Schools, colleges and robotics clubs teach gait, balance and motion programming, and need a machine that students can build, program, walk across a table and take apart again. They ask for a programmable six-legged walking robot, supplied as a kit. A teaching-equipment distributor will sell about 500 a year and keep spares, so a damaged leg must come off with hand tools.

The robot works in dry rooms, on tables and smooth floors. It walks forwards and backwards, turns on the spot, and takes its programs and commands by radio. Students mount small modules of their own on the front of its back with M3 screws. They carry it about by its top, and change the battery between lessons without opening the body or disturbing its electronics.

| Need | Target or limit |
|---|---|
| Volume | 500 kits a year |
| Payload, front of the back | 0.3 kg |
| Mass with battery | 3 kg at most |
| Floor space, standing | 600 × 600 mm at most |
| Height, standing and walking | 180 mm at most |
| Ground clearance, standing | 35 mm at least |
| Foot lift in walking | 15 mm at least |
| Walking speed | 0.1 m/s at least |
| Supply and average power | 11.1 V nominal, 40 W |
| Walking time per charge | 0.6 h |
| Charging | customer's adaptor, 17 to 24 V, 1 A, plug 5.5 × 2.1 mm, centre positive |
| Lifting by the top | 30 N |
| Battery change | from outside, hand tools only |

## Design

**What one leg has to carry**

The robot should come to about 2.3 kg. I size the legs for 2.6 kg, to leave room for screws and wiring, plus the 0.3 kg payload: 28 N. Walking on three feet at a time, the lone middle foot is the worst case. It stands 217 mm from the centreline and the two corner feet opposite stand 158 mm out, so it carries 158/375 of the weight, or 12 N.

**Three axes a leg**

Two axes a leg would save six motors. But when the body moves 34 mm straight ahead, a corner foot's distance from its swing axis grows from 138 to 164 mm. A two-axis leg can't follow that at constant height, so the foot would scrape. Each leg therefore gets swing, lift and knee, with 45 mm from swing to lift and 75 mm from lift to knee.

The swing servos could ride in the hips, but each would then need a moving carrier. I stand them in the body instead, where their 40 mm cases also hold the two body plates apart. Their axes lie 122 mm fore and aft and 60 mm out at the corners, and 92 mm out in the middle. In a 15° turn, neighbouring feet stay about 115 mm apart, centre to centre.

**Torque decides the stance**

I choose a double-shaft serial bus servo with 1.96 N·m of stall torque, and allow half of that, 0.98 N·m, for steady work.

- **Lift:** standing wide, the middle foot is up to 126 mm from its lift axis. It carries about 11.5 N there, so walking like that would ask 11.5 N × 0.126 m = 1.4 N·m. So the feet are drawn in first, two opposite legs at a time. The middle lever is then 80 mm, and 84.5 mm at the ends of the stride: 1.01 N·m, less 0.07 for the leg's own weight, gives 0.94. A 1.5 N·m servo would be overloaded.
- **Knee:** the middle foot is at most 50 mm out from its knee, which asks 0.6 N·m.
- **Swing:** level walking asks little. If a foot catches, rubber at a friction of 0.8 slips at about 10 N, or 1.3 N·m at 130 mm: above the steady rating, below stall. Held by an edge, a middle foot 125 mm out can take 1.96 / 0.125 = 16 N before the servo stalls, and I use that as the side load on the lower leg.

The foot load also tips the hip on its swing axis, by 12 N × 0.13 m = 1.6 N·m. A single-sided horn would take that on the output shaft alone. Every fork therefore runs on a horn and an opposite idler, 53 mm over their faces. The idler floats 0.4 mm each way to take up the scatter of a bent fork.

**A folded skeleton**

Moulded legs would need a tool for each piece and would fix the shape early. At 500 kits, laser-cut 5052-H32 sheet, bent at an inside radius of one thickness, suits better. Three gauges serve: 1.52, 1.9 and 2.28 mm.

The hip is one 2.28 mm cross, with two arms folded back and two forward. At stall, one 21 mm strip of it is twisted by 1.96 N·m. That gives about 58 MPa of shear, or 100 MPa equivalent, roughly half of a typical 190 MPa yield.

The thigh holds two servos tail to tail. A U-channel would put two bends into the fit round a 40 mm case. An angle on the horn side and a flat plate on the idler side, both 1.52 mm, each seat on their own face.

The shin's two cheeks and knee guard are one 1.9 mm piece, creased so that the cheeks close toward the foot. A brass post, a channel-shaped face and the foot bracket tie them together. Face and bracket are 2.28 mm, so an M2 thread is longer than its diameter. Holes close to bends are drilled, and tapped where needed, after bending. The foot is a natural rubber dome, moulded round a brass insert.

**Body, battery and board**

Deck and belly plate are 1.9 mm. The deck's six skirts stop 0.6 mm above the belly plate, so the servos and spacers set the height. The canopy stands on six folded legs over the controller. Modules screw into four M3 nuts, pressed into the front of the deck like those that hold the canopy. In plain holes their nuts would have to be held from inside, with canopy and board off, which is too much to ask of students for each module.

A battery reached from above would mean removing canopy and board. It goes in from below instead, under a sheet hood and between foam pads. The window runs on behind the pack, so fingers reach its plug with only the door off. Walking asks 40 W × 0.6 h = 24 Wh, and a three-cell 2,500 mAh pack holds 27.8 Wh.

The ESP32 controller gives the radio link. It sits in the deck's opening, with its antenna over the rear edge.

**Eighteen separate leads**

Bus servos can be chained, but three at stall would draw 9 A through a plug rated for 3 A. Each servo has its own lead and fused header. All eighteen starting together draw 54 A for a moment, within the pack's 60 A protection and too short to blow the board's 30 A fuse.

The lift and knee leads pass through a grommet in the hip and flex only between two ties. They have 170 mm there, and the ends of travel need 160 mm.

**Building and repairing it**

Servos are addressed and centred first, then fitted with horn and idler. Feet, shins, thighs and hips make six complete legs. The belly plate takes the hood, spacers and swing servos, and the shell closes over them. Each leg then slides over its swing servo and is held by eight M2 screws. Leads, board and canopy follow, and the battery goes in last. To replace a leg, take off the canopy, unplug its leads, cut its tie on the belly plate and undo those eight screws.

**Check against the brief**

- **Volume:** the processes suit 500 a year; not costed.
- **Payload:** not shown yet; the sums below take a robot mass of 2.6 kg. Straight walking asks 0.94 of the allowed 0.98 N·m. The walking program turns by 15° each way. At the ends of that turn the middle foot is 130 mm from its swing axis and the lever 85 mm: 12 N × 0.085 m = 1.02 N·m, less 0.07 for the leg's own weight, gives 0.95. Turning by 18° would make the lever 88 mm and ask about 0.99 N·m, too much, so I accept more steps for the same turn. The 15° turn leaves only 3%, on an estimated mass: at 2.7 kg it would ask 0.99 N·m and have to be made smaller. So the robot must be weighed first. Servo heating is to be tested with 0.3 kg on the front.
- **Mass:** met by estimate, 2.3 kg and 2.6 kg at the heavy end; to be weighed.
- **Floor space:** met, about 525 × 535 mm.
- **Height:** met, about 150 mm standing and 160 mm with a leg raised in walking.
- **Ground clearance:** met, 40 mm under the screws of the swing forks.
- **Foot lift:** met, 22 mm at mid-stride.
- **Speed:** 34 mm in 0.3 s is 0.11 m/s, and in walking no joint needs more than 120°/s of the servo's 330; to be tested under load.
- **Supply and power:** 11.1 V is met; the 40 W average is to be tested.
- **Walking time:** 27.8 Wh / 40 W = 0.69 h on paper; to be tested.
- **Charging:** met on paper, by a 5.5 × 2.1 mm socket in the rear panel, centre positive, and a charger on the board for 17 to 24 V. It gives at most 12.6 V × 1 A = 12.6 W, and the adaptor at least 17 W.
- **Lifting:** met. 30 N on six legs bends the canopy's narrowest roots by 5 N × 33.5 mm, which gives about 18 MPa against a yield of 190 MPa. If only two legs carried, it would be 54 MPa.
- **Battery change:** met, four screws.

Some weak spots stay open. The servos have no brakes, so the body sinks when the supply is cut, and the switch is not a safety-rated stop. The distributor must still be asked whether schools allow both. Neighbouring legs can touch at the ends of their swing in a wide stance, so the controller's software must block such poses, a limit that isn't in the model yet. A module screw that reaches more than 12 mm below the deck's top meets the battery hood, so the kit's instructions allow 10 mm. The four spare M3 holes at the rear of the deck stay plain, so a nut there must be held from inside, with canopy and board off. The fork joints rely on friction: at a coefficient of 0.15, each of the four M2 screws must clamp with 1.96 / (4 × 0.007 × 0.15) = 470 N to hold stall torque, which is to be tested.

design.py (build123d, millimetres) builds the pieces and their assembly, and ends with product, the parts list, where each made piece names the folder of its shop programs. Its other words: bodies: what moves as one, the first standing still; joins: how the copies of a body hold; joints: a tree, each at 0 in the pose drawn; cables: drawn only; order: each copy with the way it comes from, and how far; show: about six seconds of the product at work; carries: the load of its use; yearly: how many are made in a year; spec: the ratings, loads, sizes and flows of such a product; drives: what moves each axis; tools: tool points with their payload; balances: it walks, flies, swims or balances. Part 1 of 2:

FILE: design.py
"""Six-legged walking robot kit: a folded aluminium frame, eighteen bus servos and an ESP32 controller."""
import math

from build123d import *


# Sheet: aluminium 5052, bent at an inside radius of one thickness
THICK, THIN = 1.9, 1.52  # stock gauges for 2 and 1.5
STOUT = 2.28  # keeps the hip under 0.6 of yield at stall, and gives an M2 thread more than one diameter
M2_CLEAR, M3_CLEAR, CLINCH_HOLE = 2.4, 3.4, 4.2
M3_WIDE = 4  # where several bends lie between two screws
CORNER_R = 1.5

# Axes. The body's x runs from front to rear, its z = 0 is the level of the lift axes
CORNER_X, CORNER_Y, MIDDLE_Y = 122, 60, 92
HIP_L, THIGH_L = 45, 75
STAND = 71  # lift axes over the floor
SWING_RANGE, LIFT_RANGE, KNEE_RANGE = (-45, 45), (-75, 75), (20, 140)
LEGS = {  # place and heading of the swing servo, then the swing and the rise of the leg as it stands
    "right front": ((-CORNER_X, CORNER_Y), 135, -1, 47),
    "left front": ((-CORNER_X, -CORNER_Y), 225, 3, 54),
    "left middle": ((0, -MIDDLE_Y), 270, 1, 48),
    "left rear": ((CORNER_X, -CORNER_Y), 315, -5, 48),
    "right rear": ((CORNER_X, CORNER_Y), 45, -2, 43),
    "right middle": ((0, MIDDLE_Y), 90, -4, 45),
}

# Bus servo of the LX-224HV kind: shaft along z, tail toward -x. Its motor, gears, bearings, potentiometer and driver stay undrawn
SERVO_L, SERVO_W, SERVO_H, SERVO_NOSE = 40, 20, 40, 10
SERVO_EDGE, CAP_CHAMFER = 0.8, 2.5
MIDDLE_FROM, MIDDLE_TO = -9.5, 4.5
CAP_HOLES = [(-19, -7), (-19, 7), (-27, 0)]
COVER_HOLES = [(-14, -7), (-14, 7), (-27, -7), (-27, 7)]
CASE_TAP, SHAFT_TAP = 6, 7  # depths of the M2 and M3 threads
SHAFT_D, SHAFT_IN, SHAFT_PLAY = 6, 8, 0.06
SPLINE_TEETH, SPLINE_D, SPLINE_ROOT, SPLINE_TOP = 25, 5.9, 5.4, 23.8  # standard 25T servo spline
SOCKET_Z, SOCKET_BACK, SOCKET_DEEP = -12.5, 5, 4
PLUG_PITCH, PLUG_END, PLUG_T, PLUG_L, KEY_W, KEY_T = 2, 0.8, 3.4, 6.8, 3, 1.4  # 2.0 mm plugs of the PH pattern
PLUG_GRIP = 0.06  # friction lock

# Horn and idler, both sold with the servo
FORK = 26.5  # from the servo's middle to the face of each disc
DISC_D, DISC_T, DISC_CIRCLE, HUB_D, HUB_FROM = 19, 4, 14, 9, 21
RECESS_D, RECESS_Z, FORK_HOLE = 7.4, 24.8, 8
IDLER_PLAY, IDLER_FLOAT = 0.2, 0.4  # on the stub's diameter, and each way along it for the scatter of a bent fork
FLANGE_D, FLANGE_T, BUTTON_D, BUTTON_H, CENTRE_L = 6.9, 0.6, 5.2, 1.65, 6  # ISO 7380-2 M3x6

# Hip
ARM_W, WEB_FLARE, WEB_HOLE = 21, 10, 14
GROMMET_D, GROMMET_BORE, GROMMET_LIP = 17, 10, 1.2

# Thigh
THIGH_ROOF, ROOF_L, HORN_SIDE_L, IDLER_SIDE_L = 11.5, 40, 44, 54

# Shin: z runs up the lower leg, x outward. Its head is laid out along and across the guard
GUARD_SLOPE, GUARD_AT, GUARD_L, GUARD_OUT = 55, 31, 31, 14.2
GUARD_SLOTS, GUARD_PITCH, GUARD_SLOT_W = (13, 29, 13), 8, 3
HEAD_BACK, HEAD_UNDER, HEAD_CHAMFER, RELIEF = 15.5, 11.5, 6.5, 2
CREASE, LEAN = 41.5, 8.3
CHEEK_WAIST, CHEEK_L, CHEEK_END_W = (22, 24), 79.5, 18.5
POST_AT, POST_D, POST_CHAMFER = (39.5, -7.5), 4, 0.3
POST_TAP, POST_CORE, POST_DRILL = 5.5, 1.6, 7  # M2
FACE_HOLES = [(24, 44), (46, 46.5)]  # down the cheek from its crease, and outward
FACE_TOP, FACE_OUT, FACE_TILT, FACE_L, FACE_FLANGE = 59.5, 49.3, 6.6, 36, 6
CHEVRON = [(16, 0), (10.5, 9.5), (18.5, 8.5), (24.5, 0)]
FOOT_X, SOLE_DROP, SOLE_HALF, SOLE_L, FACET, FOOT_FLANGE = 46, 131.5, 10.5, 18, 67, 11
FOOT_HOLES = [(73, FOOT_X - 4.5), (73, FOOT_X + 4.5)]
FOOT_D, FOOT_H = 14, 5.5
INSERT_D, INSERT_L, TIP_ROOM = 3, 3, 0.5  # the M2 insert in the foot, and the room under its screw

# Body
END_X, SIDE_Y, ARM_END = 111, 58, 10.5
FLARE_FROM, FLARE_MID = 34, (18.5, 67.5)
PANEL_W, SKIRT_X, SKIRT_W, SKIRT_GAP = 59, 61, 46, 0.6
PANEL_SLOTS, SKIRT_SLOTS, VENT_Z, VENT_PITCH, VENT_W = (21, 38, 21), (15, 28, 15), -2.5, 9, 3.5
HATCH_FROM, HATCH_TO, HATCH_W, HATCH_R = -28, 92, 80, 10
DECK_SLOT_X, DECK_SLOT_L = -37, 26
MODULE_HOLES = [(x, y) for x in (-96, -63) for y in (-13, 13)]  # with pressed-in nuts; screws may reach 10 below the deck's top, clear of the battery hood
SPARE_HOLES = [(x, side * y) for x, y in ((79, 48), (101, 16)) for side in (-1, 1)]
SMALL_HOLES = [(-91, -45), (-91, 45)]
EDGE_HOLES = [(-105, -14.5), (-105, 14.5)]
SPACERS = [(x, y) for x in (-79, -48, 48) for y in (-48, 48)]
HEX_AF, HEX_TAP, PILLAR_L = 4.7, 8, 40  # M3 brass spacers
SWITCH_AT, SWITCH_CUT, JACK_AT, JACK_HOLE = (9, -8), (19.2, 12.9), (-15, -8), 8.2  # in the rear panel

# Canopy: z = 0 on the deck
CANOPY_X, CROWN_H, SHIELD_LEAN, SHOULDER = 31, 29.6, 10, 8
MIDDLE_WING = dict(root=(0, 20), heading=90, root_w=40, rise=20, length=15, knee_w=24.5, shield_w=36)
CORNER_WING = dict(root=(46, 16.5), heading=68, root_w=24, rise=17, length=17.5, knee_w=16, shield_w=33)
TAB_W, TAB_L, TAB_HOLE = 15, 11, 5.5
CROWN_HOLE, CROWN_SLOTS = 14, [(26, 25, 5), (44, 11, 4)]  # place, length, width

# Battery, strap and door
BATTERY_X, BATTERY, BATTERY_R, BATTERY_PLAY = -40, (105, 34, 25), 3, 2
BATTERY_LEAD_Z = -14.5  # the lead leaves the pack under the strap's rear tab
PAD, PAD_R, PAD_FITTED = (36, 28, 6), 3, 4
WALL_PAD, WALL_PAD_FITTED, SIDE_PAD_X = (14, 28, 4), 3, 34
LINER, LINER_FITTED = (104, 33, 3), 2.2
STRAP_W, STRAP_FOOT, STRAP_HOLE, STRAP_NECK = 30, 12, 30, 5
STOP_W, STOP_L = 28, 16.5  # the tabs at both ends of the pack
BAY_TO = 62  # the window runs on behind the pack, with room for two fingers at its plug
DOOR_LAP, DOOR_R, EAR_R = 4, 5, 6
DOOR_HOLES = [(x, y) for x in (-80, 25) for y in (-24, 24)]

# Controller: its antenna stands over the rear edge, 15 or more from all metal
BOARD_X, BOARD_L, BOARD_W, BOARD_T, BOARD_R = 23, 96, 68, 1.6, 3
BOARD_HOLES, BOARD_HOLE_D = [(x, y) for x in (-44, 44) for y in (-30, 30)], 3.2
PORT_X, PORT_STEP, PORT_Y = -3, 8, 29  # a row of nine headers along each edge: its middle, its pitch, and how far out
PORT_WALL, PORT_H, PORT_PIN, PORT_HOLE = 0.55, 6, 0.6, 0.75
SWITCH_PORT, CHARGE_PORT = (37, PORT_Y), (37, -PORT_Y)
POWER_PORT = (17, 0)  # under the board, facing the battery door
XT60, XT60_PITCH, XT60_PIN, XT60_HOLE, XT60_IN, XT60_OUT, XT60_KEY = (8.2, 15.6, 15.7), 7.2, 4.3, 4.5, 7.5, 8, 2.5

# Wiring
POWER_D, WIRE_D = 3.5, 1.3  # AWG 14 and 24
LEAD_D = 1.4  # a flat AWG 24 lead, 4 wide, is drawn round at its thickness
TIE_W, TIE_T, TIE_HEAD, TIE_HOLE = 2.5, 1, (4.5, 3.5, 4.5), 3
TIE_LOOP = (5, THICK + 3 * LEAD_D)  # inside, drawn tight
TIE_BACK, TIE_SIDE = 30, 15.5  # on the belly plate, behind and beside each swing axis
FEED_SIDES = (-1, 1, 1, -1, 1, -1)  # the side of each swing servo that the leg's leads pass


def sin(angle):
    return math.sin(math.radians(angle))


def cos(angle):
    return math.cos(math.radians(angle))


def flange(sheet, at, heading, angle, t):
    """The plane of a flange that is bent off a sheet at a point; its x runs on from the end of the bend. A positive angle folds up."""
    centre = Pos(0, 0, 2 * t if angle > 0 else -t)
    return Plane(sheet.location * Pos(*at) * Rot(0, 0, heading) * centre * Rot(0, -angle, 0) * centre.inverse())


def bend(sheet, at, heading, angle, t, width):
    """Adds that bend to the part in hand, and gives the flange's plane."""
    edge = Plane(sheet.location * Pos(*at) * Rot(0, 0, heading))
    with BuildSketch(Plane(edge.origin, x_dir=edge.y_dir, z_dir=edge.x_dir)) as section:
        Rectangle(width, t, align=(Align.CENTER, Align.MIN))
    centre, way = (2 * t, -1) if angle > 0 else (-t, 1)
    revolve(section.sketch, Axis(edge.from_local_coords((0, 0, centre)), edge.y_dir * way), abs(angle))
    return flange(sheet, at, heading, angle, t)


def on(plane, x, y, z=0):
    return plane.location * Pos(x, y, z)


FLIP, START = Rot(180, 0, 0), (Align.MIN, Align.CENTER)
UPRIGHT, HANGING = (Align.CENTER, Align.CENTER, Align.MIN), (Align.CENTER, Align.CENTER, Align.MAX)
CASE_HALF = SERVO_H / 2
DECK = CASE_HALF + THICK
DISC_HOLES = [(DISC_CIRCLE / 2 * cos(a), DISC_CIRCLE / 2 * sin(a)) for a in range(0, 360, 90)]
MOUNTS = [Pos(*at) * Rot(0, 0, heading) for at, heading, _, _ in LEGS.values()]

# The servo's three sockets; z of each points out of the case, y toward its key
SOCKETS = {
    "left": Plane((-SOCKET_BACK, SERVO_W / 2, SOCKET_Z), x_dir=(1, 0, 0), z_dir=(0, 1, 0)),
    "right": Plane((-SOCKET_BACK, -SERVO_W / 2, SOCKET_Z), x_dir=(-1, 0, 0), z_dir=(0, -1, 0)),
    "nose": Plane((SERVO_NOSE, 0, SOCKET_Z), x_dir=(0, -1, 0), z_dir=(1, 0, 0)),
}

# Planes of the shin: the head of the horn-side cheek, the guard, the cheek above and below its crease, the face and the sole
HEAD = Plane((0, -FORK, 0), x_dir=(cos(GUARD_SLOPE), 0, -sin(GUARD_SLOPE)), z_dir=(0, -1, 0))
GUARD = Plane(HEAD.from_local_coords((GUARD_AT, GUARD_OUT - THICK, -FORK)), x_dir=HEAD.x_dir, z_dir=HEAD.y_dir)
UPPER_CHEEK = Plane.XZ.offset(FORK)
LOWER_CHEEK = flange(UPPER_CHEEK, (0, -CREASE), -90, -LEAN, THICK)
FACE = Plane((FACE_OUT, 0, -FACE_TOP), x_dir=(sin(FACE_TILT), 0, -cos(FACE_TILT)), z_dir=(cos(FACE_TILT), 0, sin(FACE_TILT))).offset(-STOUT)
SOLE = Pos(FOOT_X, 0, -SOLE_DROP)


def case_outline():
    with BuildSketch() as outline:
        with Locations((SERVO_NOSE - SERVO_L / 2, 0)):
            RectangleRounded(SERVO_L, SERVO_W, SERVO_EDGE)
    return outline.sketch


def spline_outline():
    with BuildSketch() as outline:
        steps = [(SPLINE_ROOT if k % 2 else SPLINE_D, 180 * k / SPLINE_TEETH) for k in range(2 * SPLINE_TEETH)]
        Polygon(*[(d / 2 * cos(a), d / 2 * sin(a)) for d, a in steps], align=None)
    return outline.sketch


def plug_outline(poles=3, grip=0):
    with BuildSketch() as outline:
        Rectangle(poles * PLUG_PITCH + PLUG_END + grip, PLUG_T + grip)
        with Locations((0, (PLUG_T + KEY_T) / 2)):
            Rectangle(KEY_W, KEY_T)
    return outline.sketch


def make_servo_cap():
    with BuildPart() as cap:
        extrude(Plane.XY.offset(MIDDLE_TO) * case_outline(), CASE_HALF - MIDDLE_TO)
        with BuildSketch(Plane.XZ):
            with Locations((SERVO_NOSE, CASE_HALF)):
                RegularPolygon(CAP_CHAMFER, 4)
        extrude(amount=SERVO_W, both=True, mode=Mode.SUBTRACT)
        with Locations((0, 0, CASE_HALF)):
            Hole((SHAFT_D + SHAFT_PLAY) / 2, SHAFT_IN)
            with Locations(*CAP_HOLES):
                Hole(1, CASE_TAP)
    return cap.part


def make_servo_middle():
    """The anodised aluminium section of the case, which cools the motor."""
    with BuildPart() as middle:
        extrude(Plane.XY.offset(MIDDLE_FROM) * case_outline(), MIDDLE_TO - MIDDLE_FROM)
    return middle.part


def make_servo_cover():
    with BuildPart() as cover:
        extrude(Plane.XY.offset(-CASE_HALF) * case_outline(), CASE_HALF + MIDDLE_FROM)
        with Locations((0, 0, -CASE_HALF)):
            Cylinder(HUB_D / 2, HUB_FROM - CASE_HALF, align=HANGING)
            Cylinder(SHAFT_D / 2, RECESS_Z - CASE_HALF, align=HANGING)
        chamfer(cover.edges().sort_by(Axis.Z)[0], 0.3)
        with Locations((0, 0, -RECESS_Z)):
            Hole(1.5, SHAFT_TAP)
        with Locations(*[(x, y, -CASE_HALF) for x, y in COVER_HOLES]):
            Hole(1, CASE_TAP)
        for socket in SOCKETS.values():
            extrude(socket * plug_outline(), -SOCKET_DEEP, mode=Mode.SUBTRACT)
    return cover.part


def make_servo_output():
    with BuildPart() as output:
        with Locations((0, 0, HUB_FROM)):
            Cylinder(SHAFT_D / 2, HUB_FROM - CASE_HALF + SHAFT_IN, align=HANGING)
        extrude(Plane.XY.offset(HUB_FROM) * spline_outline(), SPLINE_TOP - HUB_FROM)
        with Locations((0, 0, SPLINE_TOP)):
            Hole(1.5, SHAFT_TAP)
    return output.part


def make_horn():
    with BuildPart() as horn:
        with Locations((0, 0, FORK)):
            Cylinder(DISC_D / 2, DISC_T, align=HANGING)
            chamfer(horn.edges().filter_by(GeomType.CIRCLE), 0.5)
            Cylinder(HUB_D / 2, FORK - HUB_FROM, align=HANGING)
            CounterBoreHole(M3_CLEAR / 2, RECESS_D / 2, FORK - RECESS_Z)
            with Locations(*DISC_HOLES):
                Hole(1)
        extrude(Plane.XY.offset(HUB_FROM) * spline_outline(), SPLINE_TOP - HUB_FROM, mode=Mode.SUBTRACT)
    return horn.part


def make_idler():
    """z = 0 is the face that the fork lies on. It runs on the cover's stub, with play along it."""
    with BuildPart() as idler:
        Cylinder(DISC_D / 2, DISC_T, align=UPRIGHT)
        chamfer(idler.edges().filter_by(GeomType.CIRCLE), 0.5)
        Cylinder(HUB_D / 2, FORK - HUB_FROM - IDLER_FLOAT, align=UPRIGHT)
        Hole((SHAFT_D + IDLER_PLAY) / 2)
        Hole(RECESS_D / 2, FORK - RECESS_Z + IDLER_FLOAT)
        chamfer(idler.faces().sort_by(Axis.Z)[-1].inner_wires()[0].edges(), 0.3)
        with Locations(*DISC_HOLES):
            Hole(1)
    return idler.part


HIP_WEB = Plane.YZ.offset((HIP_L - STOUT) / 2)


def make_hip():
    """One cross: two arms go back round the swing servo, two go out round the lift servo."""
    span, reach = FORK - STOUT, (HIP_L - STOUT) / 2 - STOUT
    with BuildPart() as hip:
        with BuildSketch(HIP_WEB) as cross:
            Rectangle(2 * span, ARM_W)
            Rectangle(ARM_W, 2 * span)
            fillet(cross.vertices().sort_by_distance((0, 0))[:4], WEB_FLARE)
            Circle(WEB_HOLE / 2, mode=Mode.SUBTRACT)
        extrude(amount=STOUT)
        for heading, angle in ((0, 90), (180, 90), (90, -90), (270, -90)):
            arm = bend(HIP_WEB, (span * cos(heading), span * sin(heading)), heading, angle, STOUT, ARM_W)
            with BuildSketch(arm):
                Rectangle(reach, ARM_W, align=START)
                with Locations((reach, 0)):
                    Circle(ARM_W / 2)
                    Circle(FORK_HOLE / 2, mode=Mode.SUBTRACT)
                    with Locations(*DISC_HOLES):
                        Circle(M2_CLEAR / 2, mode=Mode.SUBTRACT)
            extrude(amount=STOUT)
    return hip.part


# The two servos in a thigh, tail to tail, their horns toward -y
LIFT_SEAT = Plane((0, 0, 0), x_dir=(-1, 0, 0), z_dir=(0, -1, 0)).location
KNEE_SEAT = Plane((THIGH_L, 0, 0), x_dir=(1, 0, 0), z_dir=(0, -1, 0)).location


def case_screws(t):
    """The screw seats of a servo that lies between sheets t thick: three on its cap, four on its cover."""
    return [Pos(x, y, CASE_HALF + t) for x, y in CAP_HOLES] + [Pos(x, y, -CASE_HALF - t) * FLIP for x, y in COVER_HOLES]


THIGH_SCREWS = [seat * screw for seat in (LIFT_SEAT, KNEE_SEAT) for screw in case_screws(THIN)]
ROOF = Plane((THIGH_L / 2, 0, THIGH_ROOF))
THIGH_PLATE = Plane((THIGH_L / 2, CASE_HALF, 0), x_dir=(1, 0, 0), z_dir=(0, 1, 0)).location
# The tie between the two servos goes through the plate and holds two leads under its edge
THIGH_TIE = Pos(THIGH_L / 2, CASE_HALF + THIN - TIE_LOOP[0] / 2, TIE_LOOP[1] - SERVO_W / 2 - 2 * LEAD_D) * FLIP


def make_thigh():
    """An angle: the roof, and the wall on the horn side. The other side is a plate of its own, so that no fit lies across a bend."""
    with BuildPart() as thigh:
        with BuildSketch(ROOF) as roof:
            with Locations((0, THIN)):
                Rectangle(ROOF_L, SERVO_H)
            fillet(roof.vertices().group_by(Axis.Y)[-1], CORNER_R)
        extrude(amount=THIN)
        with BuildSketch(bend(ROOF, (0, THIN - CASE_HALF), -90, -90, THIN, ROOF_L)) as wall:
            Rectangle(THIGH_ROOF - THIN + SERVO_W / 2, HORN_SIDE_L, align=START)
            fillet(wall.vertices(), CORNER_R)
        extrude(amount=THIN)
        with Locations(*[seat for seat in THIGH_SCREWS if seat.position.Y < 0]):
            Hole(M2_CLEAR / 2, 2 * THIN)
    return thigh.part


def make_thigh_plate():
    """Lies flat on the covers of both servos; its y points down."""
    with BuildPart() as plate:
        with BuildSketch():
            RectangleRounded(IDLER_SIDE_L, SERVO_W, CORNER_R)
            with Locations(*[(way * (THIGH_L / 2 + x), y) for x, y in COVER_HOLES for way in (-1, 1)]):
                Circle(M2_CLEAR / 2, mode=Mode.SUBTRACT)
            with Locations((0, -THIGH_TIE.position.Z - TIE_T / 2)):
                Circle(TIE_HOLE / 2, mode=Mode.SUBTRACT)
        extrude(amount=THIN)
    return plate.part


def make_shin():
    """Two cheeks, folded down from the slotted knee guard and creased so that they close toward the foot."""
    under, over = [((CREASE + n * cos(GUARD_SLOPE)) / sin(GUARD_SLOPE), n) for n in (-HEAD_UNDER, GUARD_OUT)]
    inner, outer = [HEAD.from_local_coords(p).X for p in (under, over)]
    with BuildPart() as shin:
        with BuildSketch(GUARD):
            Rectangle(GUARD_L, FORK - THICK, align=(Align.CENTER, Align.MAX))
        extrude(amount=THICK)
        bend(GUARD, (0, THICK - FORK), -90, -90, THICK, GUARD_L)
        with BuildSketch(HEAD) as head:
            Polygon((-HEAD_BACK, -HEAD_UNDER), under, over, (-HEAD_BACK, GUARD_OUT), align=None)
            chamfer(head.vertices().group_by(Axis.X)[0], HEAD_CHAMFER)
            fillet(head.vertices().sort_by(Axis.X)[:4], 2 * CORNER_R)
            with Locations((GUARD_AT, GUARD_OUT - 2 * THICK)):
                Rectangle(GUARD_L + 2 * RELIEF, 2 * THICK, align=(Align.CENTER, Align.MIN), mode=Mode.SUBTRACT)
                with GridLocations(GUARD_L + RELIEF, 0, 2, 1):
                    Circle(RELIEF / 2, mode=Mode.SUBTRACT)
            Circle(FORK_HOLE / 2, mode=Mode.SUBTRACT)
            with Locations(*DISC_HOLES, POST_AT):
                Circle(M2_CLEAR / 2, mode=Mode.SUBTRACT)
        extrude(amount=THICK)
        bend(UPPER_CHEEK, ((inner + outer) / 2, -CREASE), -90, -LEAN, THICK, outer - inner)
        with BuildSketch(LOWER_CHEEK) as cheek:
            Polygon((0, inner), CHEEK_WAIST, (CHEEK_L, FOOT_X - CHEEK_END_W / 2), (CHEEK_L, FOOT_X + CHEEK_END_W / 2), (0, outer), align=None)
            fillet(cheek.vertices().group_by(Axis.X)[-1], CORNER_R)
            with Locations(*FACE_HOLES, *FOOT_HOLES):
                Circle(M2_CLEAR / 2, mode=Mode.SUBTRACT)
        extrude(amount=THICK)
        mirror(about=Plane.XZ)
        with BuildSketch(GUARD):
            for k, length in enumerate(GUARD_SLOTS, -1):
                with Locations((k * GUARD_PITCH, 0)):
                    SlotOverall(length, GUARD_SLOT_W, rotation=90)
        extrude(amount=THICK, mode=Mode.SUBTRACT)
    return shin.part


def cheek_seats(holes, depth):
    """Seats at these holes on both lower cheeks, so far out from the inner face; z of each points outward."""
    near = [on(LOWER_CHEEK, x, y, depth) for x, y in holes]
    out = Vector(LOWER_CHEEK.z_dir.X, -LOWER_CHEEK.z_dir.Y, LOWER_CHEEK.z_dir.Z)
    return near + [Plane((p.position.X, -p.position.Y, p.position.Z), x_dir=(1, 0, 0), z_dir=out).location for p in near]


def make_shin_face():
    """A tapered channel whose flanges lie flat on the insides of the cheeks."""
    cheek = Plane(FACE.location.inverse() * LOWER_CHEEK.location)
    out = cheek.z_dir
    heading, angle = math.degrees(math.atan2(out.Y, out.X)), math.degrees(math.acos(out.Z))

    def edge(x):
        return x, (out.dot(cheek.origin) - 2 * STOUT - out.X * x + out.Z * STOUT) / out.Y

    with BuildPart() as face:
        with BuildSketch():
            Polygon((0, 0), edge(0), edge(FACE_L), (FACE_L, 0), align=None)
        extrude(amount=STOUT)
        width = math.dist(edge(0), edge(FACE_L))
        with BuildSketch(bend(Plane.XY, edge(FACE_L / 2), heading, -angle, STOUT, width)) as tab:
            Rectangle(FACE_FLANGE, width, align=START)
            fillet(tab.vertices().group_by(Axis.X)[-1], CORNER_R)
        extrude(amount=STOUT)
        with Locations(*[on(cheek, x, y) for x, y in FACE_HOLES]):
            Hole(1, 2 * STOUT)  # tapped M2
        mirror(about=Plane.XZ)
        with BuildSketch():
            Polygon(*CHEVRON[::-1], *[(x, -y) for x, y in CHEVRON[1:-1]], align=None)
        extrude(amount=STOUT, dir=(0, 0, 1), mode=Mode.SUBTRACT)
    return face.part


def make_foot_bracket():
    """A sole, two facets, and two flanges that lie flat on the insides of the cheeks."""
    cheek = Plane(SOLE.inverse() * LOWER_CHEEK.location)
    half, second = SOLE_HALF - 2 * STOUT * sin(FACET / 2) / cos(FACET / 2), 90 - LEAN - FACET
    with BuildPart() as bracket:
        with BuildSketch():
            Rectangle(SOLE_L, half, align=(Align.CENTER, Align.MAX))
        extrude(amount=STOUT)
        facet = bend(Plane.XY, (0, -half), -90, FACET, STOUT, SOLE_L)
        length = cheek.z_dir.dot(cheek.origin - flange(facet, (0, 0), 0, second, STOUT).origin) / cheek.z_dir.dot(facet.x_dir)
        with BuildSketch(facet):
            Rectangle(length, SOLE_L, align=START)
        extrude(amount=STOUT)
        with BuildSketch(bend(facet, (length, 0), 0, second, STOUT, SOLE_L)) as tab:
            Rectangle(FOOT_FLANGE, SOLE_L, align=START)
            fillet(tab.vertices().group_by(Axis.X)[-1], 2 * CORNER_R)
        extrude(amount=STOUT)
        with Locations(*[on(cheek, x, y) for x, y in FOOT_HOLES]):
            Hole(1, 2 * STOUT)  # tapped M2
        mirror(about=Plane.XZ)
        Hole(M2_CLEAR / 2, 2 * STOUT)
    return bracket.part


FOOT_R = (FOOT_D**2 / 4 + FOOT_H**2) / (2 * FOOT_H)


def make_foot():
    """A dome, moulded and bonded round a brass insert. A screw from inside the sole draws it up."""
    with BuildPart() as foot:
        with BuildSketch(Plane.XZ):
            with BuildLine():
                Polyline((0, -FOOT_H), (0, 0), (FOOT_D / 2, 0))
                RadiusArc((FOOT_D / 2, 0), (0, -FOOT_H), FOOT_R)
            make_face()
        revolve(axis=Axis.Z)
        Hole(INSERT_D / 2, INSERT_L)
        Hole(1, INSERT_L + TIP_ROOM)
    return foot.part


def make_shin_post():
    with BuildPart() as post:
        Cylinder(POST_D / 2, 2 * FORK, align=UPRIGHT)
        chamfer(post.edges().filter_by(GeomType.CIRCLE), POST_CHAMFER)
        with Locations((0, 0, 0), (0, 0, 2 * FORK)):
            Hole(1, POST_TAP)
            Hole(POST_CORE / 2, POST_DRILL)
    return post.part


def body_outline():
    """Both plates: a long deck with an arm over each swing servo."""
    corner = Pos(CORNER_X, CORNER_Y) * Rot(0, 0, 45)
    inner, outer = [tuple((corner * Pos(-ARM_END, y)).position)[:2] for y in (-ARM_W / 2, ARM_W / 2)]
    tip = (ARM_W / 2, MIDDLE_Y - ARM_END)
    with BuildSketch() as outline:
        with BuildLine():
            Polyline((FLARE_FROM, SIDE_Y), (SKIRT_X + SKIRT_W / 2 + 2 * RELIEF, SIDE_Y), outer, inner, (END_X, inner[1] - inner[0] + END_X), (END_X, 0), (0, 0), (0, tip[1]), tip)
            ThreePointArc(tip, FLARE_MID, (FLARE_FROM, SIDE_Y))
        make_face()
        fillet([outline.vertices().sort_by_distance(p)[0] for p in (inner, outer, tip)], CORNER_R)
        mirror(about=Plane.XZ)
        mirror(about=Plane.YZ)
    return outline.sketch


def wing_planes(wing, way_x=1, way_y=1):
    """One leg of the canopy: where it leaves the crown, its heading, the length of its shield, and the plane of its foot."""
    root = (way_x * wing["root"][0], way_y * wing["root"][1])
    heading = way_y * (90 + way_x * (wing["heading"] - 90))
    roof = flange(Plane.XY.offset(CROWN_H), root, heading, wing["rise"], THIN)
    shield = flange(roof, (wing["length"], 0), 0, SHIELD_LEAN - 90 - wing["rise"], THIN)
    length = (shield.origin.Z - 2 * THIN * (1 - sin(SHIELD_LEAN))) / cos(SHIELD_LEAN)
    return root, heading, length, flange(shield, (length, 0), 0, 90 - SHIELD_LEAN, THIN)


WINGS = [(MIDDLE_WING, 1, y) for y in (-1, 1)] + [(CORNER_WING, x, y) for x in (-1, 1) for y in (-1, 1)]
CANOPY_HOLES = [(CANOPY_X + p.X, p.Y) for p in (wing_planes(*w)[-1].from_local_coords((TAB_HOLE, 0)) for w in WINGS)]


def taper(*rows):
    """An outline that is symmetric about x, from rows of place and width."""
    return [(x, -w / 2) for x, w in rows] + [(x, w / 2) for x, w in rows[::-1]]


def make_canopy():
    crown = Plane.XY.offset(CROWN_H)
    ends = [(Pos(*w["root"]) * Rot(0, 0, w["heading"]) * Pos(0, way * w["root_w"] / 2)).position for w, way in ((CORNER_WING, -1), (CORNER_WING, 1), (MIDDLE_WING, -1))]
    with BuildPart() as canopy:
        with BuildSketch(crown):
            Polygon((0, 0), (ends[0].X, 0), *[(p.X, p.Y) for p in ends], (0, ends[-1].Y), align=None)
            mirror(about=Plane.XZ)
            mirror(about=Plane.YZ)
            Circle(CROWN_HOLE / 2, mode=Mode.SUBTRACT)
            for x, length, width in CROWN_SLOTS:
                with Locations((x, 0)):
                    SlotOverall(length, width, rotation=90, mode=Mode.SUBTRACT)
        extrude(amount=THIN)
        for wing, way_x, way_y in WINGS:
            root, heading, length, _ = wing_planes(wing, way_x, way_y)
            roof = bend(crown, root, heading, wing["rise"], THIN, wing["root_w"])
            with BuildSketch(roof):
                Polygon(*taper((0, wing["root_w"]), (wing["length"], wing["knee_w"])), align=None)
            extrude(amount=THIN)
            shield = bend(roof, (wing["length"], 0), 0, SHIELD_LEAN - 90 - wing["rise"], THIN, wing["knee_w"])
            with BuildSketch(shield) as plate:
                Polygon(*taper((0, wing["knee_w"]), (SHOULDER, wing["shield_w"]), (length, TAB_W)), align=None)
                fillet(plate.vertices().group_by(Axis.X)[1], 2 * CORNER_R)
            extrude(amount=THIN)
            with BuildSketch(bend(shield, (length, 0), 0, 90 - SHIELD_LEAN, THIN, TAB_W)) as tab:
                Rectangle(TAB_L, TAB_W, align=START)
                fillet(tab.vertices().group_by(Axis.X)[-1], TAB_W / 3)
                with Locations((TAB_HOLE, 0)):
                    Circle(M3_WIDE / 2, mode=Mode.SUBTRACT)
            extrude(amount=THIN)
    return canopy.part


REAR_PANEL = Plane.YZ.offset(END_X)


def make_body_shell():
    """The deck, with a slotted panel folded down at each end and two skirts on each side."""
    deck, setback = Plane.XY.offset(CASE_HALF), 2 * THICK
    skirts = [((x * SKIRT_X, y * (SIDE_Y - setback)), y * 90, SKIRT_W, SKIRT_SLOTS) for x in (-1, 1) for y in (-1, 1)]
    skirts += [((setback - END_X, 0), 180, PANEL_W, PANEL_SLOTS), ((END_X - setback, 0), 0, PANEL_W, PANEL_SLOTS[:1])]
    with BuildPart() as shell:
        with BuildSketch(deck):
            add(body_outline())
            for at, heading, width, _ in skirts:
                with Locations(Pos(*at) * Rot(0, 0, heading)):
                    Rectangle(2 * setback, width + 2 * RELIEF, align=START, mode=Mode.SUBTRACT)
                    with GridLocations(0, width + RELIEF, 1, 2):
                        Circle(RELIEF / 2, mode=Mode.SUBTRACT)
            with Locations(((HATCH_FROM + HATCH_TO) / 2, 0)):
                RectangleRounded(HATCH_TO - HATCH_FROM, HATCH_W, HATCH_R, mode=Mode.SUBTRACT)
            with Locations((DECK_SLOT_X, 0)):
                SlotOverall(DECK_SLOT_L, VENT_W, rotation=90, mode=Mode.SUBTRACT)
            with Locations(*MOUNTS), Locations(*CAP_HOLES):
                Circle(M2_CLEAR / 2, mode=Mode.SUBTRACT)
            with Locations(*SMALL_HOLES, *EDGE_HOLES):
                Circle(M2_CLEAR / 2, mode=Mode.SUBTRACT)
            with Locations(*SPACERS, *SPARE_HOLES):
                Circle(M3_CLEAR / 2, mode=Mode.SUBTRACT)
            with Locations(*CANOPY_HOLES, *MODULE_HOLES):
                Circle(CLINCH_HOLE / 2, mode=Mode.SUBTRACT)
        extrude(amount=THICK)
        for at, heading, width, slots in skirts:
            skirt = bend(deck, at, heading, -90, THICK, width)
            with BuildSketch(skirt) as plate:
                Rectangle(skirt.origin.Z + CASE_HALF - SKIRT_GAP, width, align=START)
                fillet(plate.vertices().group_by(Axis.X)[-1], CORNER_R)
                for k, length in enumerate(slots, -1):
                    with Locations((skirt.origin.Z - VENT_Z + k * VENT_PITCH, 0)):
                        SlotOverall(length, VENT_W, rotation=90, mode=Mode.SUBTRACT)
            extrude(amount=THICK)
        with BuildSketch(REAR_PANEL):
            with Locations(SWITCH_AT):
                Rectangle(*SWITCH_CUT)
            with Locations(JACK_AT):
                Circle(JACK_HOLE / 2)
        extrude(amount=-THICK, mode=Mode.SUBTRACT)
    return shell.part


PILLARS = [(BOARD_X + x, y) for x, y in BOARD_HOLES]
STRAP_HOLES = [(BATTERY_X, y) for y in (-STRAP_HOLE, STRAP_HOLE)]
BAY_FROM, BAY_W = BATTERY_X - (BATTERY[0] + BATTERY_PLAY) / 2, BATTERY[1] + BATTERY_PLAY
BAY_X, BAY_L = (BAY_FROM + BAY_TO) / 2, BAY_TO - BAY_FROM
BELLY_TIES = [mount * Pos(-TIE_BACK, side * TIE_SIDE) * Rot(0, 0, 90 - side * 90) for mount, side in zip(MOUNTS, FEED_SIDES)]


def make_belly_plate():
    with BuildPart() as plate:
        with BuildSketch():
            add(body_outline())
            with Locations((BAY_X, 0)):  # the battery goes in through this window with its lead and plug
                RectangleRounded(BAY_L, BAY_W, CORNER_R, mode=Mode.SUBTRACT)
            with Locations(*BELLY_TIES), GridLocations(0, TIE_LOOP[0] + TIE_T, 1, 2):
                Circle(TIE_HOLE / 2, mode=Mode.SUBTRACT)
            with Locations(*MOUNTS), Locations(*COVER_HOLES):
                Circle(M2_CLEAR / 2, mode=Mode.SUBTRACT)
            with Locations(*SPACERS, *PILLARS):
                Circle(M3_CLEAR / 2, mode=Mode.SUBTRACT)
            with Locations(*STRAP_HOLES):
                Circle(M3_WIDE / 2, mode=Mode.SUBTRACT)
            with Locations(*DOOR_HOLES):
                Circle(CLINCH_HOLE / 2, mode=Mode.SUBTRACT)
        extrude(amount=THICK)
    return plate.part


def make_battery_door():
    with BuildPart() as door:
        with BuildSketch():
            with Locations((BAY_X, 0)):
                RectangleRounded(BAY_L + 2 * DOOR_LAP, BAY_W + 2 * DOOR_LAP, DOOR_R)
            with Locations(*DOOR_HOLES):
                Circle(EAR_R)
                Circle(M3_CLEAR / 2, mode=Mode.SUBTRACT)
        extrude(amount=THIN)
    return door.part


STRAP_H = LINER_FITTED + BATTERY[2] + PAD_FITTED - THICK  # under its roof, from the belly plate
STOP_X, STRAP_HALF = [size / 2 + WALL_PAD_FITTED for size in BATTERY[:2]]  # the inner faces of its end tabs and walls
PAD_SEATS = [(0, STOP_X, 0), (90, STRAP_HALF, -SIDE_PAD_X), (90, STRAP_HALF, SIDE_PAD_X)]  # heading, outward and along the wall
WALL_PADS = [Rot(0, 0, half + heading) * Pos(out, along, STRAP_H - THIN - STOP_L + WALL_PAD[0] / 2) * Rot(0, -90, 0) for half in (0, 180) for heading, out, along in PAD_SEATS]


def make_battery_strap():
    """A hood over the pack: a roof, a tab at each end, and two walls that taper down to their feet."""
    roof, half, wall_h, roof_l = Plane.XY.offset(STRAP_H), STRAP_HALF - THIN, STRAP_H - 3 * THIN, 2 * (STOP_X - THIN)
    wall_l = roof_l - 2 * RELIEF
    with BuildPart() as strap:
        with BuildSketch(roof):
            Polygon(*taper((-roof_l / 2, STOP_W), (-wall_l / 2, 2 * half), (wall_l / 2, 2 * half), (roof_l / 2, STOP_W)), align=None)
        extrude(amount=THIN)
        for way in (-1, 1):
            with BuildSketch(bend(roof, (way * roof_l / 2, 0), 90 - way * 90, -90, THIN, STOP_W)) as stop:
                Rectangle(STOP_L, STOP_W, align=START)
                fillet(stop.vertices().group_by(Axis.X)[-1], PAD_R)
            extrude(amount=THIN)
            wall = bend(roof, (0, way * half), way * 90, -90, THIN, wall_l)
            with BuildSketch(wall):
                Polygon(*taper((0, wall_l), (STOP_L, wall_l), (wall_h - STRAP_NECK, STRAP_W), (wall_h, STRAP_W)), align=None)
            extrude(amount=THIN)
            with BuildSketch(bend(wall, (wall_h, 0), 0, 90, THIN, STRAP_W)) as tab:
                Rectangle(STRAP_FOOT, STRAP_W, align=START)
                fillet(tab.vertices().group_by(Axis.X)[-1], 2 * CORNER_R)
            extrude(amount=THIN)
        with GridLocations(0, 2 * STRAP_HOLE, 1, 2):
            Hole(CLINCH_HOLE / 2, 2 * THIN)
    return strap.part


def make_pad(length, width, thickness):
    with BuildPart() as pad:
        with BuildSketch():
            RectangleRounded(length, width, PAD_R)
        extrude(amount=thickness)
    return pad.part


# One header a servo, three a leg, in the order swing, lift, knee
LEG_PORTS = [(PORT_X + PORT_STEP * (3 * round(x / CORNER_X) + math.copysign(1, x) * n), math.copysign(PORT_Y, y)) for (x, y), *_ in LEGS.values() for n in (1, 0, -1)]


def make_controller():
    """The bare board. Its ESP32, servo bus, fuses, charger, main switch transistors, converters, tilt sensor and buzzer stay undrawn."""
    with BuildPart() as board:
        with BuildSketch():
            RectangleRounded(BOARD_L, BOARD_W, BOARD_R)
            with Locations(*BOARD_HOLES):
                Circle(BOARD_HOLE_D / 2, mode=Mode.SUBTRACT)
            with Locations(*LEG_PORTS), GridLocations(0, PLUG_PITCH, 1, 3):
                Circle(PORT_HOLE / 2, mode=Mode.SUBTRACT)
            with Locations(SWITCH_PORT, CHARGE_PORT), GridLocations(0, PLUG_PITCH, 1, 2):
                Circle(PORT_HOLE / 2, mode=Mode.SUBTRACT)
            with Locations(POWER_PORT), GridLocations(0, XT60_PITCH, 1, 2):
                Circle(XT60_HOLE / 2, mode=Mode.SUBTRACT)
        extrude(amount=BOARD_T)
    return board.part


# Bought parts


def make_port(poles=3):
    with BuildPart() as port:
        Box(poles * PLUG_PITCH + PLUG_END + 2 * PORT_WALL, PLUG_T + 2 * PORT_WALL, PORT_H, align=UPRIGHT)
        extrude(Plane.XY.offset(PORT_H) * plug_outline(poles), -SOCKET_DEEP, mode=Mode.SUBTRACT)
        with GridLocations(PLUG_PITCH, 0, poles, 1):
            Cylinder(PORT_PIN / 2, 2 * BOARD_T, align=HANGING)
    return port.part


def make_plug(poles=3):
    """z = 0 is the mouth of its socket."""
    with BuildPart() as plug:
        extrude(Plane.XY.offset(-SOCKET_DEEP) * plug_outline(poles, PLUG_GRIP), PLUG_L)
    return plug.part


def xt60_outline(wall=0):
    with BuildSketch() as outline:
        Rectangle(XT60[0] - 2 * wall, XT60[1] - 2 * wall)
        chamfer(outline.vertices().group_by(Axis.Y)[0], XT60_KEY)
    return outline.sketch


def make_power_port():
    with BuildPart() as port:
        extrude(xt60_outline(), XT60[2])
        extrude(Plane.XY.offset(XT60[2]) * xt60_outline(PORT_WALL), -XT60_IN, mode=Mode.SUBTRACT)
        with GridLocations(0, XT60_PITCH, 1, 2):
            Cylinder(XT60_PIN / 2, 2 * BOARD_T, align=HANGING)
    return port.part


def make_power_plug():
    with BuildPart() as plug:
        extrude(xt60_outline(), XT60_OUT)
        extrude(xt60_outline(PORT_WALL - PLUG_GRIP / 2), -XT60_IN)
    return plug.part


def make_tie():
    """Drawn tight and cut off, its loop about x. z = 0 is the inside of the band where it passes the sheet."""
    with BuildPart() as tie:
        with BuildSketch(Plane.YZ), Locations((0, TIE_LOOP[1] / 2)):
            RectangleRounded(TIE_LOOP[0] + 2 * TIE_T, TIE_LOOP[1] + 2 * TIE_T, 1.3 * TIE_T)
            RectangleRounded(*TIE_LOOP, 0.3 * TIE_T, mode=Mode.SUBTRACT)
        extrude(amount=TIE_W / 2, both=True)
        with Locations((0, TIE_LOOP[0] / 2, TIE_LOOP[1] + TIE_T)):
            Box(*TIE_HEAD, align=(Align.CENTER, Align.MIN, Align.MAX))
    return tie.part


def make_insert():
    with BuildPart() as insert:
        Cylinder(INSERT_D / 2, INSERT_L, align=HANGING)
        Hole(1)
    return insert.part


def make_grommet():
    """z = 0 is one face of the sheet."""
    with BuildPart() as grommet:
        with Locations((0, 0, STOUT / 2)):
            Cylinder(GROMMET_D / 2, STOUT + 2 * GROMMET_LIP)
            Hole(GROMMET_BORE / 2)
        fillet(grommet.edges().filter_by(GeomType.CIRCLE), GROMMET_LIP - 0.2)
        with BuildSketch():
            Circle(GROMMET_D)
            Circle(WEB_HOLE / 2, mode=Mode.SUBTRACT)
        extrude(amount=STOUT, mode=Mode.SUBTRACT)
    return grommet.part


def make_battery():
    with BuildPart() as pack:
        Box(*BATTERY, align=UPRIGHT)
        fillet(pack.edges(), BATTERY_R)
    return pack.part


def make_switch():
    with BuildPart() as switch:
        Box(21, 15, 2, align=UPRIGHT)
        Box(19, 12.7, 11, align=HANGING)
        with BuildSketch(Plane.XZ):
            Polygon((-8.3, 2), (8.3, 2), (8.3, 5.1), (-8.3, 3.1), align=None)
            Polygon((-9.5, -8), (9.5, -8), (10.1, -THICK), (-10.1, -THICK), align=None)  # the spring barbs behind the panel
        extrude(amount=5, both=True)
        with GridLocations(7, 0, 2, 1):
            Box(0.8, 4.8, 17.1, align=HANGING)
    return switch.part


def make_jack():
    with BuildPart() as jack:
        Cylinder(5, 2, align=UPRIGHT)
        Cylinder(4, 8, align=HANGING)
        Cylinder(3.25, 13, align=HANGING)
        with Locations((0, 0, 2)):
            Hole(2.8, 9)
            Cylinder(1.05, 9, align=HANGING)
    return jack.part


def make_spacer(length):
    with BuildPart() as spacer:
        with BuildSketch():
            RegularPolygon(HEX_AF / 2, 6, major_radius=False)
        extrude(amount=length)
        with Locations((0, 0, 0), (0, 0, length)):
            Hole(1.5, HEX_TAP)
    return spacer.part


def make_screw(d, length, head_d, head_h, rim, key=0.0):
    """A round-headed screw with a hexagon socket of that key, or a cross recess."""
    crown = head_d * (0.2 if key else 0.3)
    with BuildPart() as screw:
        with BuildSketch(Plane.XZ):
            with BuildLine():
                Polyline((crown, head_h), (0, head_h), (0, -length), (0.38 * d, -length), (d / 2, 0.12 * d - length), (d / 2, 0), (head_d / 2, 0), (head_d / 2, rim))
                RadiusArc((crown, head_h), (head_d / 2, rim), head_d / 2)
            make_face()
        revolve(axis=Axis.Z)
        with BuildSketch(Plane.XY.offset(head_h)):
            if key:
                RegularPolygon(key / 2, 6, major_radius=False)
            else:
                Rectangle(head_d / 2, d / 4)
                Rectangle(d / 4, head_d / 2)
        extrude(amount=-0.6 * head_h, mode=Mode.SUBTRACT)
    return screw.part


def make_centre_screw():
    with BuildPart() as screw:
        add(make_screw(3, CENTRE_L, BUTTON_D, BUTTON_H, FLANGE_T, key=2))
        Cylinder(FLANGE_D / 2, FLANGE_T, align=UPRIGHT)
    return screw.part


def make_nut(d, across, height):
    with BuildPart() as nut:
        with BuildSketch():
            RegularPolygon(across / 2, 6, major_radius=False)
            Circle(d / 2, mode=Mode.SUBTRACT)
        extrude(amount=height)
    return nut.part


def make_clinch_nut():
    with BuildPart() as nut:
        Cylinder(3.15, 1.5, align=UPRIGHT)
        Cylinder(CLINCH_HOLE / 2, 0.9, align=HANGING)
        Hole(1.5)
    return nut.part


# The robot as it stands


BALL = (FOOT_X, SOLE_DROP + FOOT_H - FOOT_R)  # the centre of the foot's dome: out from the knee, and down
SHIN_L = math.hypot(*BALL)


def shin_tilt(rise):
    """How far the lower leg leans out when its foot stands on the floor."""
    return math.degrees(math.acos((STAND - FOOT_R + THIGH_L * sin(rise)) / SHIN_L) - math.atan2(*BALL))


BODY = Pos(0, 0, STAND) * Rot(0, 0, 90)
HIPS = [BODY * mount * Rot(0, 0, swing) for mount, (_, _, swing, _) in zip(MOUNTS, LEGS.values())]
RISES = [rise for *_, rise in LEGS.values()]
THIGHS = [hip * Pos(HIP_L, 0, 0) * Rot(0, -rise, 0) for hip, rise in zip(HIPS, RISES)]
SHINS = [thigh * Pos(THIGH_L, 0, 0) * Rot(0, rise - shin_tilt(rise), 0) for thigh, rise in zip(THIGHS, RISES)]
# Swing, lift and knee servo of each leg in turn: where the case lies, and where the output points
CASES = [place for mount, thigh in zip(MOUNTS, THIGHS) for place in (BODY * mount, thigh * LIFT_SEAT, thigh * KNEE_SEAT)]
OUTPUTS = [place for hip, shin in zip(HIPS, SHINS) for place in (hip, hip * Pos(HIP_L, 0, 0) * LIFT_SEAT, shin * HEAD.offset(-FORK).location)]

DISC_SEATS = [place * side * Pos(x, y, FORK + t) for place, t in zip(OUTPUTS, (STOUT, STOUT, THICK) * len(LEGS)) for side in (Pos(), FLIP) for x, y in DISC_HOLES]
HORN_SCREWS, IDLER_SCREWS = [[seat for k, seat in enumerate(DISC_SEATS) if k // 4 % 2 == side] for side in (0, 1)]
POST = on(HEAD, *POST_AT) * FLIP
POST_SCREWS = [POST * Pos(0, 0, -THICK) * FLIP, POST * Pos(0, 0, 2 * FORK + THICK)]
FACE_TAPS, FOOT_TAPS = [[place.inverse() * seat for seat in cheek_seats(holes, 0)] for place, holes in ((FACE.location, FACE_HOLES), (SOLE, FOOT_HOLES))]
SHIN_SCREWS = cheek_seats(FOOT_HOLES, THICK) + cheek_seats(FACE_HOLES, THICK)
BOARD = BODY * Pos(BOARD_X, 0, PILLAR_L - CASE_HALF)
PORTS, PANEL_HEADERS = [[BOARD * Pos(x, y, BOARD_T) * Rot(0, 0, 90) for x, y in places] for places in (LEG_PORTS, (SWITCH_PORT, CHARGE_PORT))]
POWER_HEADER = BOARD * Pos(*POWER_PORT) * Rot(0, 180, 0)
SWITCH, JACK = [BODY * on(REAR_PANEL, *at) for at in (SWITCH_AT, JACK_AT)]
STRAP = BODY * Pos(BATTERY_X, 0, -CASE_HALF)
# Two plugs a servo: one on the board, one in the socket on the swing servo's flank or under the thigh
USED_SOCKETS = [name for side in FEED_SIDES for name in ("left" if side > 0 else "right", "left", "right")]
PLUGS = [place for port, case, name in zip(PORTS, CASES, USED_SOCKETS) for place in (port * Pos(0, 0, PORT_H), case * SOCKETS[name].location)]
TIES = [place for tie, thigh in zip(BELLY_TIES, THIGHS) for place in (BODY * tie * Pos(0, 0, -DECK), thigh * THIGH_TIE)]


def below(points, z):
    return [BODY * Pos(x, y, z) * FLIP for x, y in points]


def above(points, z):
    return [BODY * Pos(x, y, z) for x, y in points]

if __name__ == "__main__":
    cap, middle, cover, output, horn, idler = make_servo_cap(), make_servo_middle(), make_servo_cover(), make_servo_output(), make_horn(), make_idler()
    hip, thigh, shin, face, bracket, foot, post = make_hip(), make_thigh(), make_shin(), make_shin_face(), make_foot_bracket(), make_foot(), make_shin_post()
    plate, insert, tie, wall_pad = make_thigh_plate(), make_insert(), make_tie(), make_pad(*WALL_PAD)
    m2, m2_foot, m2_short = [make_screw(2, length, 4, 1.6, 0.65) for length in (6, 5, 4)]
    m3, centre = make_screw(3, 6, 5.7, 1.65, 0.25, key=2), make_centre_screw()
    grommet, clinch, spacer, pillar = make_grommet(), make_clinch_nut(), make_spacer(SERVO_H), make_spacer(PILLAR_L)
    port, plug, panel_port, panel_plug = make_port(), make_plug(), make_port(2), make_plug(2)
    assembly = Compound(children=[
        BODY * make_body_shell(),  # Body shell-1
        BODY * Pos(0, 0, -DECK) * make_belly_plate(),  # Belly plate-1
        BODY * Pos(CANOPY_X, 0, DECK) * make_canopy(),  # Canopy-1
        STRAP * make_battery_strap(),  # Battery strap-1
        STRAP * Pos(0, 0, STRAP_H - PAD[2]) * make_pad(*PAD),  # Battery pad-1
        *[STRAP * place * wall_pad for place in WALL_PADS],  # Wall pad
        BODY * Pos(BATTERY_X, 0, -DECK) * make_pad(*LINER),  # Door liner-1
        BODY * Pos(BATTERY_X, 0, LINER_FITTED - DECK) * make_battery(),  # Battery-1
        BODY * Pos(0, 0, -DECK - THIN) * make_battery_door(),  # Battery door-1
        BOARD * make_controller(),  # Controller-1
        *[place * port for place in PORTS],  # Leg port
        *[place * panel_port for place in PANEL_HEADERS],  # Panel port
        *[place * Pos(0, 0, PORT_H) * panel_plug for place in PANEL_HEADERS],  # Panel plug
        POWER_HEADER * make_power_port(),  # Power port-1
        POWER_HEADER * Pos(0, 0, XT60[2]) * make_power_plug(),  # Power plug-1
        SWITCH * make_switch(),  # Rocker switch-1
        JACK * make_jack(),  # Charging socket-1
        JACK * Pos(0, 0, -THICK) * FLIP * make_nut(8, 13, 4),  # Socket nut-1
        *[place * spacer for place in above(SPACERS, -CASE_HALF)],  # Spacer
        *[place * pillar for place in above(PILLARS, -CASE_HALF)],  # Pillar
        *[place * clinch for place in below(CANOPY_HOLES + MODULE_HOLES, CASE_HALF) + above(DOOR_HOLES, -CASE_HALF) + above(STRAP_HOLES, THIN - CASE_HALF)],  # Clinch nut
        *[place * m3 for place in below(SPACERS + PILLARS + STRAP_HOLES, -DECK)],  # Belly screw
        *[place * m3 for place in above(SPACERS, DECK)],  # Deck screw
        *[place * m3 for place in above(PILLARS, PILLAR_L - CASE_HALF + BOARD_T)],  # Board screw
        *[place * m3 for place in above(CANOPY_HOLES, DECK + THIN)],  # Canopy screw
        *[place * m3 for place in below(DOOR_HOLES, -DECK - THIN)],  # Door screw
        *[place * cap for place in CASES],  # Servo cap
        *[place * middle for place in CASES],  # Servo middle
        *[place * cover for place in CASES],  # Servo cover
        *[place * output for place in OUTPUTS],  # Servo output
        *[place * horn for place in OUTPUTS],  # Horn
        *[place * Pos(0, 0, -FORK) * idler for place in OUTPUTS],  # Idler
        *[place * Pos(0, 0, RECESS_Z) * centre for place in OUTPUTS],  # Spline screw
        *[place * FLIP * Pos(0, 0, RECESS_Z) * centre for place in CASES],  # Stub screw
        *[place * m2 for place in HORN_SCREWS],  # Horn screw
        *[place * m2 for place in IDLER_SCREWS],  # Idler screw
        *[place * seat * m2 for place in CASES[::3] for seat in case_screws(THICK)],  # Case screw
        *[place * hip for place in HIPS],  # Hip
        *[place * HIP_WEB.location * grommet for place in HIPS],  # Grommet
        *[place * thigh for place in THIGHS],  # Thigh
        *[place * THIGH_PLATE * plate for place in THIGHS],  # Thigh plate
        *[place * seat * m2 for place in THIGHS for seat in THIGH_SCREWS],  # Thigh screw
        *[place * shin for place in SHINS],  # Shin
        *[place * FACE.location * face for place in SHINS],  # Shin face
        *[place * POST * post for place in SHINS],  # Shin post
        *[place * SOLE * bracket for place in SHINS],  # Foot bracket
        *[place * SOLE * foot for place in SHINS],  # Foot
        *[place * SOLE * insert for place in SHINS],  # Foot insert
        *[place * SOLE * Pos(0, 0, STOUT) * m2_foot for place in SHINS],  # Foot screw
        *[place * seat * m2_short for place in SHINS for seat in SHIN_SCREWS],  # Shin screw
        *[place * seat * m2 for place in SHINS for seat in POST_SCREWS],  # Post screw
        *[place * plug for place in PLUGS],  # Servo plug
        *[place * tie for place in TIES],  # Cable tie
    ])


def copies(piece, index, count=1):
    """The names of one set of a piece that comes in sets of that count."""
    return [f"{piece}-{index * count + k + 1}" for k in range(count)]


def spot(place, point=(0, 0, 0)):
    return [round(v, 3) for v in (place * Pos(*point)).position]


def way(place, vector=(0, 0, 1)):
    return [round(v, 6) for v in ((place * Pos(*vector)).position - place.position).normalized()]


def put(names, place=BODY, vector=(0, 0, 1), travel=15):
    return {"put": names, "from": way(place, vector), "travel": travel}


def thread(d, start, end, male=False):
    return {"male": male, "d": d, "pitch": {2: 0.4, 3: 0.5}[d], "from": list(start), "to": list(end)}


UP, DOWN, OUT, IN = (0, 0, 1), (0, 0, -1), (1, 0, 0), (-1, 0, 0)
BENDS = [90 + rise - shin_tilt(rise) - math.degrees(math.atan2(*BALL)) for rise in RISES]


def case_of(servo):
    return [name for piece in ("Servo cap", "Servo middle", "Servo cover") for name in copies(piece, servo)]


def driven_by(servo):
    return [name for piece, count in (("Servo output", 1), ("Horn", 1), ("Idler", 1), ("Spline screw", 1), ("Horn screw", 4), ("Idler screw", 4)) for name in copies(piece, servo, count)]


def leg_bodies(k, leg):
    cases = [name for servo in (3 * k + 1, 3 * k + 2) for name in case_of(servo) + copies("Stub screw", servo)]
    shin = [name for piece in ("Shin", "Shin face", "Shin post", "Foot bracket", "Foot", "Foot insert", "Foot screw") for name in copies(piece, k)]
    return {
        f"{leg} hip": copies("Hip", k) + copies("Grommet", k) + driven_by(3 * k) + driven_by(3 * k + 1),
        f"{leg} thigh": copies("Thigh", k) + copies("Thigh plate", k) + cases + copies("Thigh screw", k, len(THIGH_SCREWS)) + copies("Servo plug", k, 6)[3::2] + copies("Cable tie", k, 2)[1:],
        f"{leg} shin": shin + driven_by(3 * k + 2) + copies("Shin screw", k, len(SHIN_SCREWS)) + copies("Post screw", k, 2),
    }


def leg_joints(k, leg):
    axes = [
        ("swing", "frame", f"{leg} hip", HIPS[k], UP, SWING_RANGE, LEGS[leg][2]),
        ("lift", f"{leg} hip", f"{leg} thigh", THIGHS[k], (0, -1, 0), LIFT_RANGE, RISES[k]),
        ("knee", f"{leg} thigh", f"{leg} shin", SHINS[k], (0, 1, 0), KNEE_RANGE, BENDS[k]),
    ]
    return [{"name": f"{leg} {name}", "type": "hinge", "on": base, "moves": link, "at": spot(place), "axis": way(place, axis), "range": [round(end - now, 1) for end in ends]} for name, base, link, place, axis, ends, now in axes]


def servo_group(servo):
    case = CASES[servo]
    steps = [{"put": case_of(servo) + copies("Servo output", servo)}, put(copies("Horn", servo), case), put(copies("Spline screw", servo), case), put(copies("Idler", servo), case, DOWN), put(copies("Stub screw", servo), case, DOWN)]
    return {"group": f"servo {servo + 1}", "steps": steps}


def fork_screws(servo):
    return [put(copies("Horn screw", servo, 4), CASES[servo]), put(copies("Idler screw", servo, 4), CASES[servo], DOWN)]


def leg_groups(k, leg):
    shin, thigh = SHINS[k], THIGHS[k]
    screws, sides = copies("Shin screw", k, len(SHIN_SCREWS)), copies("Thigh screw", k, len(THIGH_SCREWS))
    foot = [{"put": copies("Foot insert", k)}, put(copies("Foot", k), shin, DOWN), put(copies("Foot bracket", k), shin), put(copies("Foot screw", k), shin, travel=30)]
    hip = [{"put": copies("Hip", k)}, put(copies("Grommet", k), HIPS[k], OUT, 10)]
    lower = [{"put": copies("Shin", k)}, put([f"@{leg} foot"], shin, OUT, 40), *[put(screws[n : n + 2], shin * SHIN_SCREWS[n]) for n in (0, 2)]]
    lower += [put(copies("Shin face", k), shin, OUT, 30), *[put(screws[n : n + 2], shin * SHIN_SCREWS[n]) for n in (4, 6)]]
    lower += [put(copies("Shin post", k), shin, IN, 40), *[put([name], shin * seat) for name, seat in zip(copies("Post screw", k, 2), POST_SCREWS)]]
    whole = [{"put": copies("Thigh", k)}, *[put([f"@servo {3 * k + n}"], thigh, DOWN, 30) for n in (2, 3)], put(sides[:3] + sides[7:10], thigh, (0, -1, 0))]
    whole += [put(copies("Thigh plate", k), thigh, (0, 1, 0)), put(sides[3:7] + sides[10:], thigh, (0, 1, 0))]
    whole += [put(copies("Servo plug", k, 6)[3::2], thigh, DOWN, 10), {"put": copies("Cable tie", k, 2)[1:], "in_place": "tied"}]
    # The free ends of the lift and knee leads go through the grommet, one plug after the other, before the hip is slid on
    whole += [put([f"@{leg} hip"], HIPS[k], IN, 40), *fork_screws(3 * k + 1), put([f"@{leg} shin"], thigh, OUT, 50), *fork_screws(3 * k + 2)]
    return [{"group": f"{leg} {name}", "steps": steps} for name, steps in (("foot", foot), ("shin", lower), ("hip", hip), ("leg", whole))]


BOARD_PORTS = copies("Leg port", 0, len(PORTS)) + copies("Panel port", 0, 2) + ["Power port-1"]
CLINCHED = ["Body shell-1"] * len(CANOPY_HOLES + MODULE_HOLES) + ["Belly plate-1"] * len(DOOR_HOLES) + ["Battery strap-1"] * len(STRAP_HOLES)
CLINCH_NUTS = copies("Clinch nut", 0, len(CLINCHED))


def body_steps():
    belly, cases = copies("Belly screw", 0, 12), [copies("Case screw", k, 7) for k in range(6)]
    shell = [{"put": ["Body shell-1"]}, put(CLINCH_NUTS[:10], vector=DOWN, travel=50), put(["Rocker switch-1"], SWITCH, travel=25), put(["Charging socket-1"], JACK, travel=20), put(["Socket nut-1"], JACK, DOWN)]
    board = [{"put": ["Controller-1"]}, put(BOARD_PORTS[:-1]), put(BOARD_PORTS[-1:], vector=DOWN)]
    strap = [{"put": ["Battery strap-1"]}, put(CLINCH_NUTS[14:], travel=35), put(["Battery pad-1"], vector=DOWN, travel=35), put(copies("Wall pad", 0, len(WALL_PADS)), vector=DOWN, travel=35)]
    door = [{"put": ["Battery door-1"]}, put(["Door liner-1"])]
    steps = [{"group": name, "steps": group} for name, group in (("shell", shell), ("board", board), ("strap", strap), ("door", door))]
    steps += [{"put": ["Belly plate-1"]}, put(CLINCH_NUTS[10:14]), put(["@strap"]), put(copies("Spacer", 0, 6) + copies("Pillar", 0, 4), travel=50), put(belly, vector=DOWN)]
    steps += [put([f"@servo {3 * k + 1}"], CASES[3 * k], OUT, 50) for k in range(6)]
    steps += [put([name for case in cases for name in case[3:]], vector=DOWN), put(["@shell"], travel=60), put([name for case in cases for name in case[:3]] + copies("Deck screw", 0, 6))]
    # With a leg on, its three free leads go in beside the swing servo and up through the hatch, which the board doesn't yet cover
    for k, leg in enumerate(LEGS):
        steps += [put([f"@{leg} leg"], HIPS[k], OUT, 60), *fork_screws(3 * k)]
        steps += [put(copies("Servo plug", k, 6)[1:2], PLUGS[6 * k + 1], travel=10), {"put": copies("Cable tie", k, 2)[:1], "in_place": "tied"}]
    steps += [put(["@board"], travel=40), put(copies("Board screw", 0, 4), travel=30), put(copies("Servo plug", 0, len(PLUGS))[::2] + copies("Panel plug", 0, 2), travel=30)]
    steps += [put(["Canopy-1"], travel=60), put(copies("Canopy screw", 0, 6), travel=50)]
    # The pack and the plug on its lead go in together, and come out with only the door off
    return steps + [put(["Battery-1", "Power plug-1"], vector=DOWN, travel=40), put(["@door"], vector=DOWN), put(copies("Door screw", 0, len(DOOR_HOLES)), vector=DOWN)]


def via(body, place, point, heading):
    return [body, spot(place, point), way(place, heading)]


PLUG_BACK, LOOP = (0, 0, PLUG_L - SOCKET_DEEP), 3.4 * LEAD_D
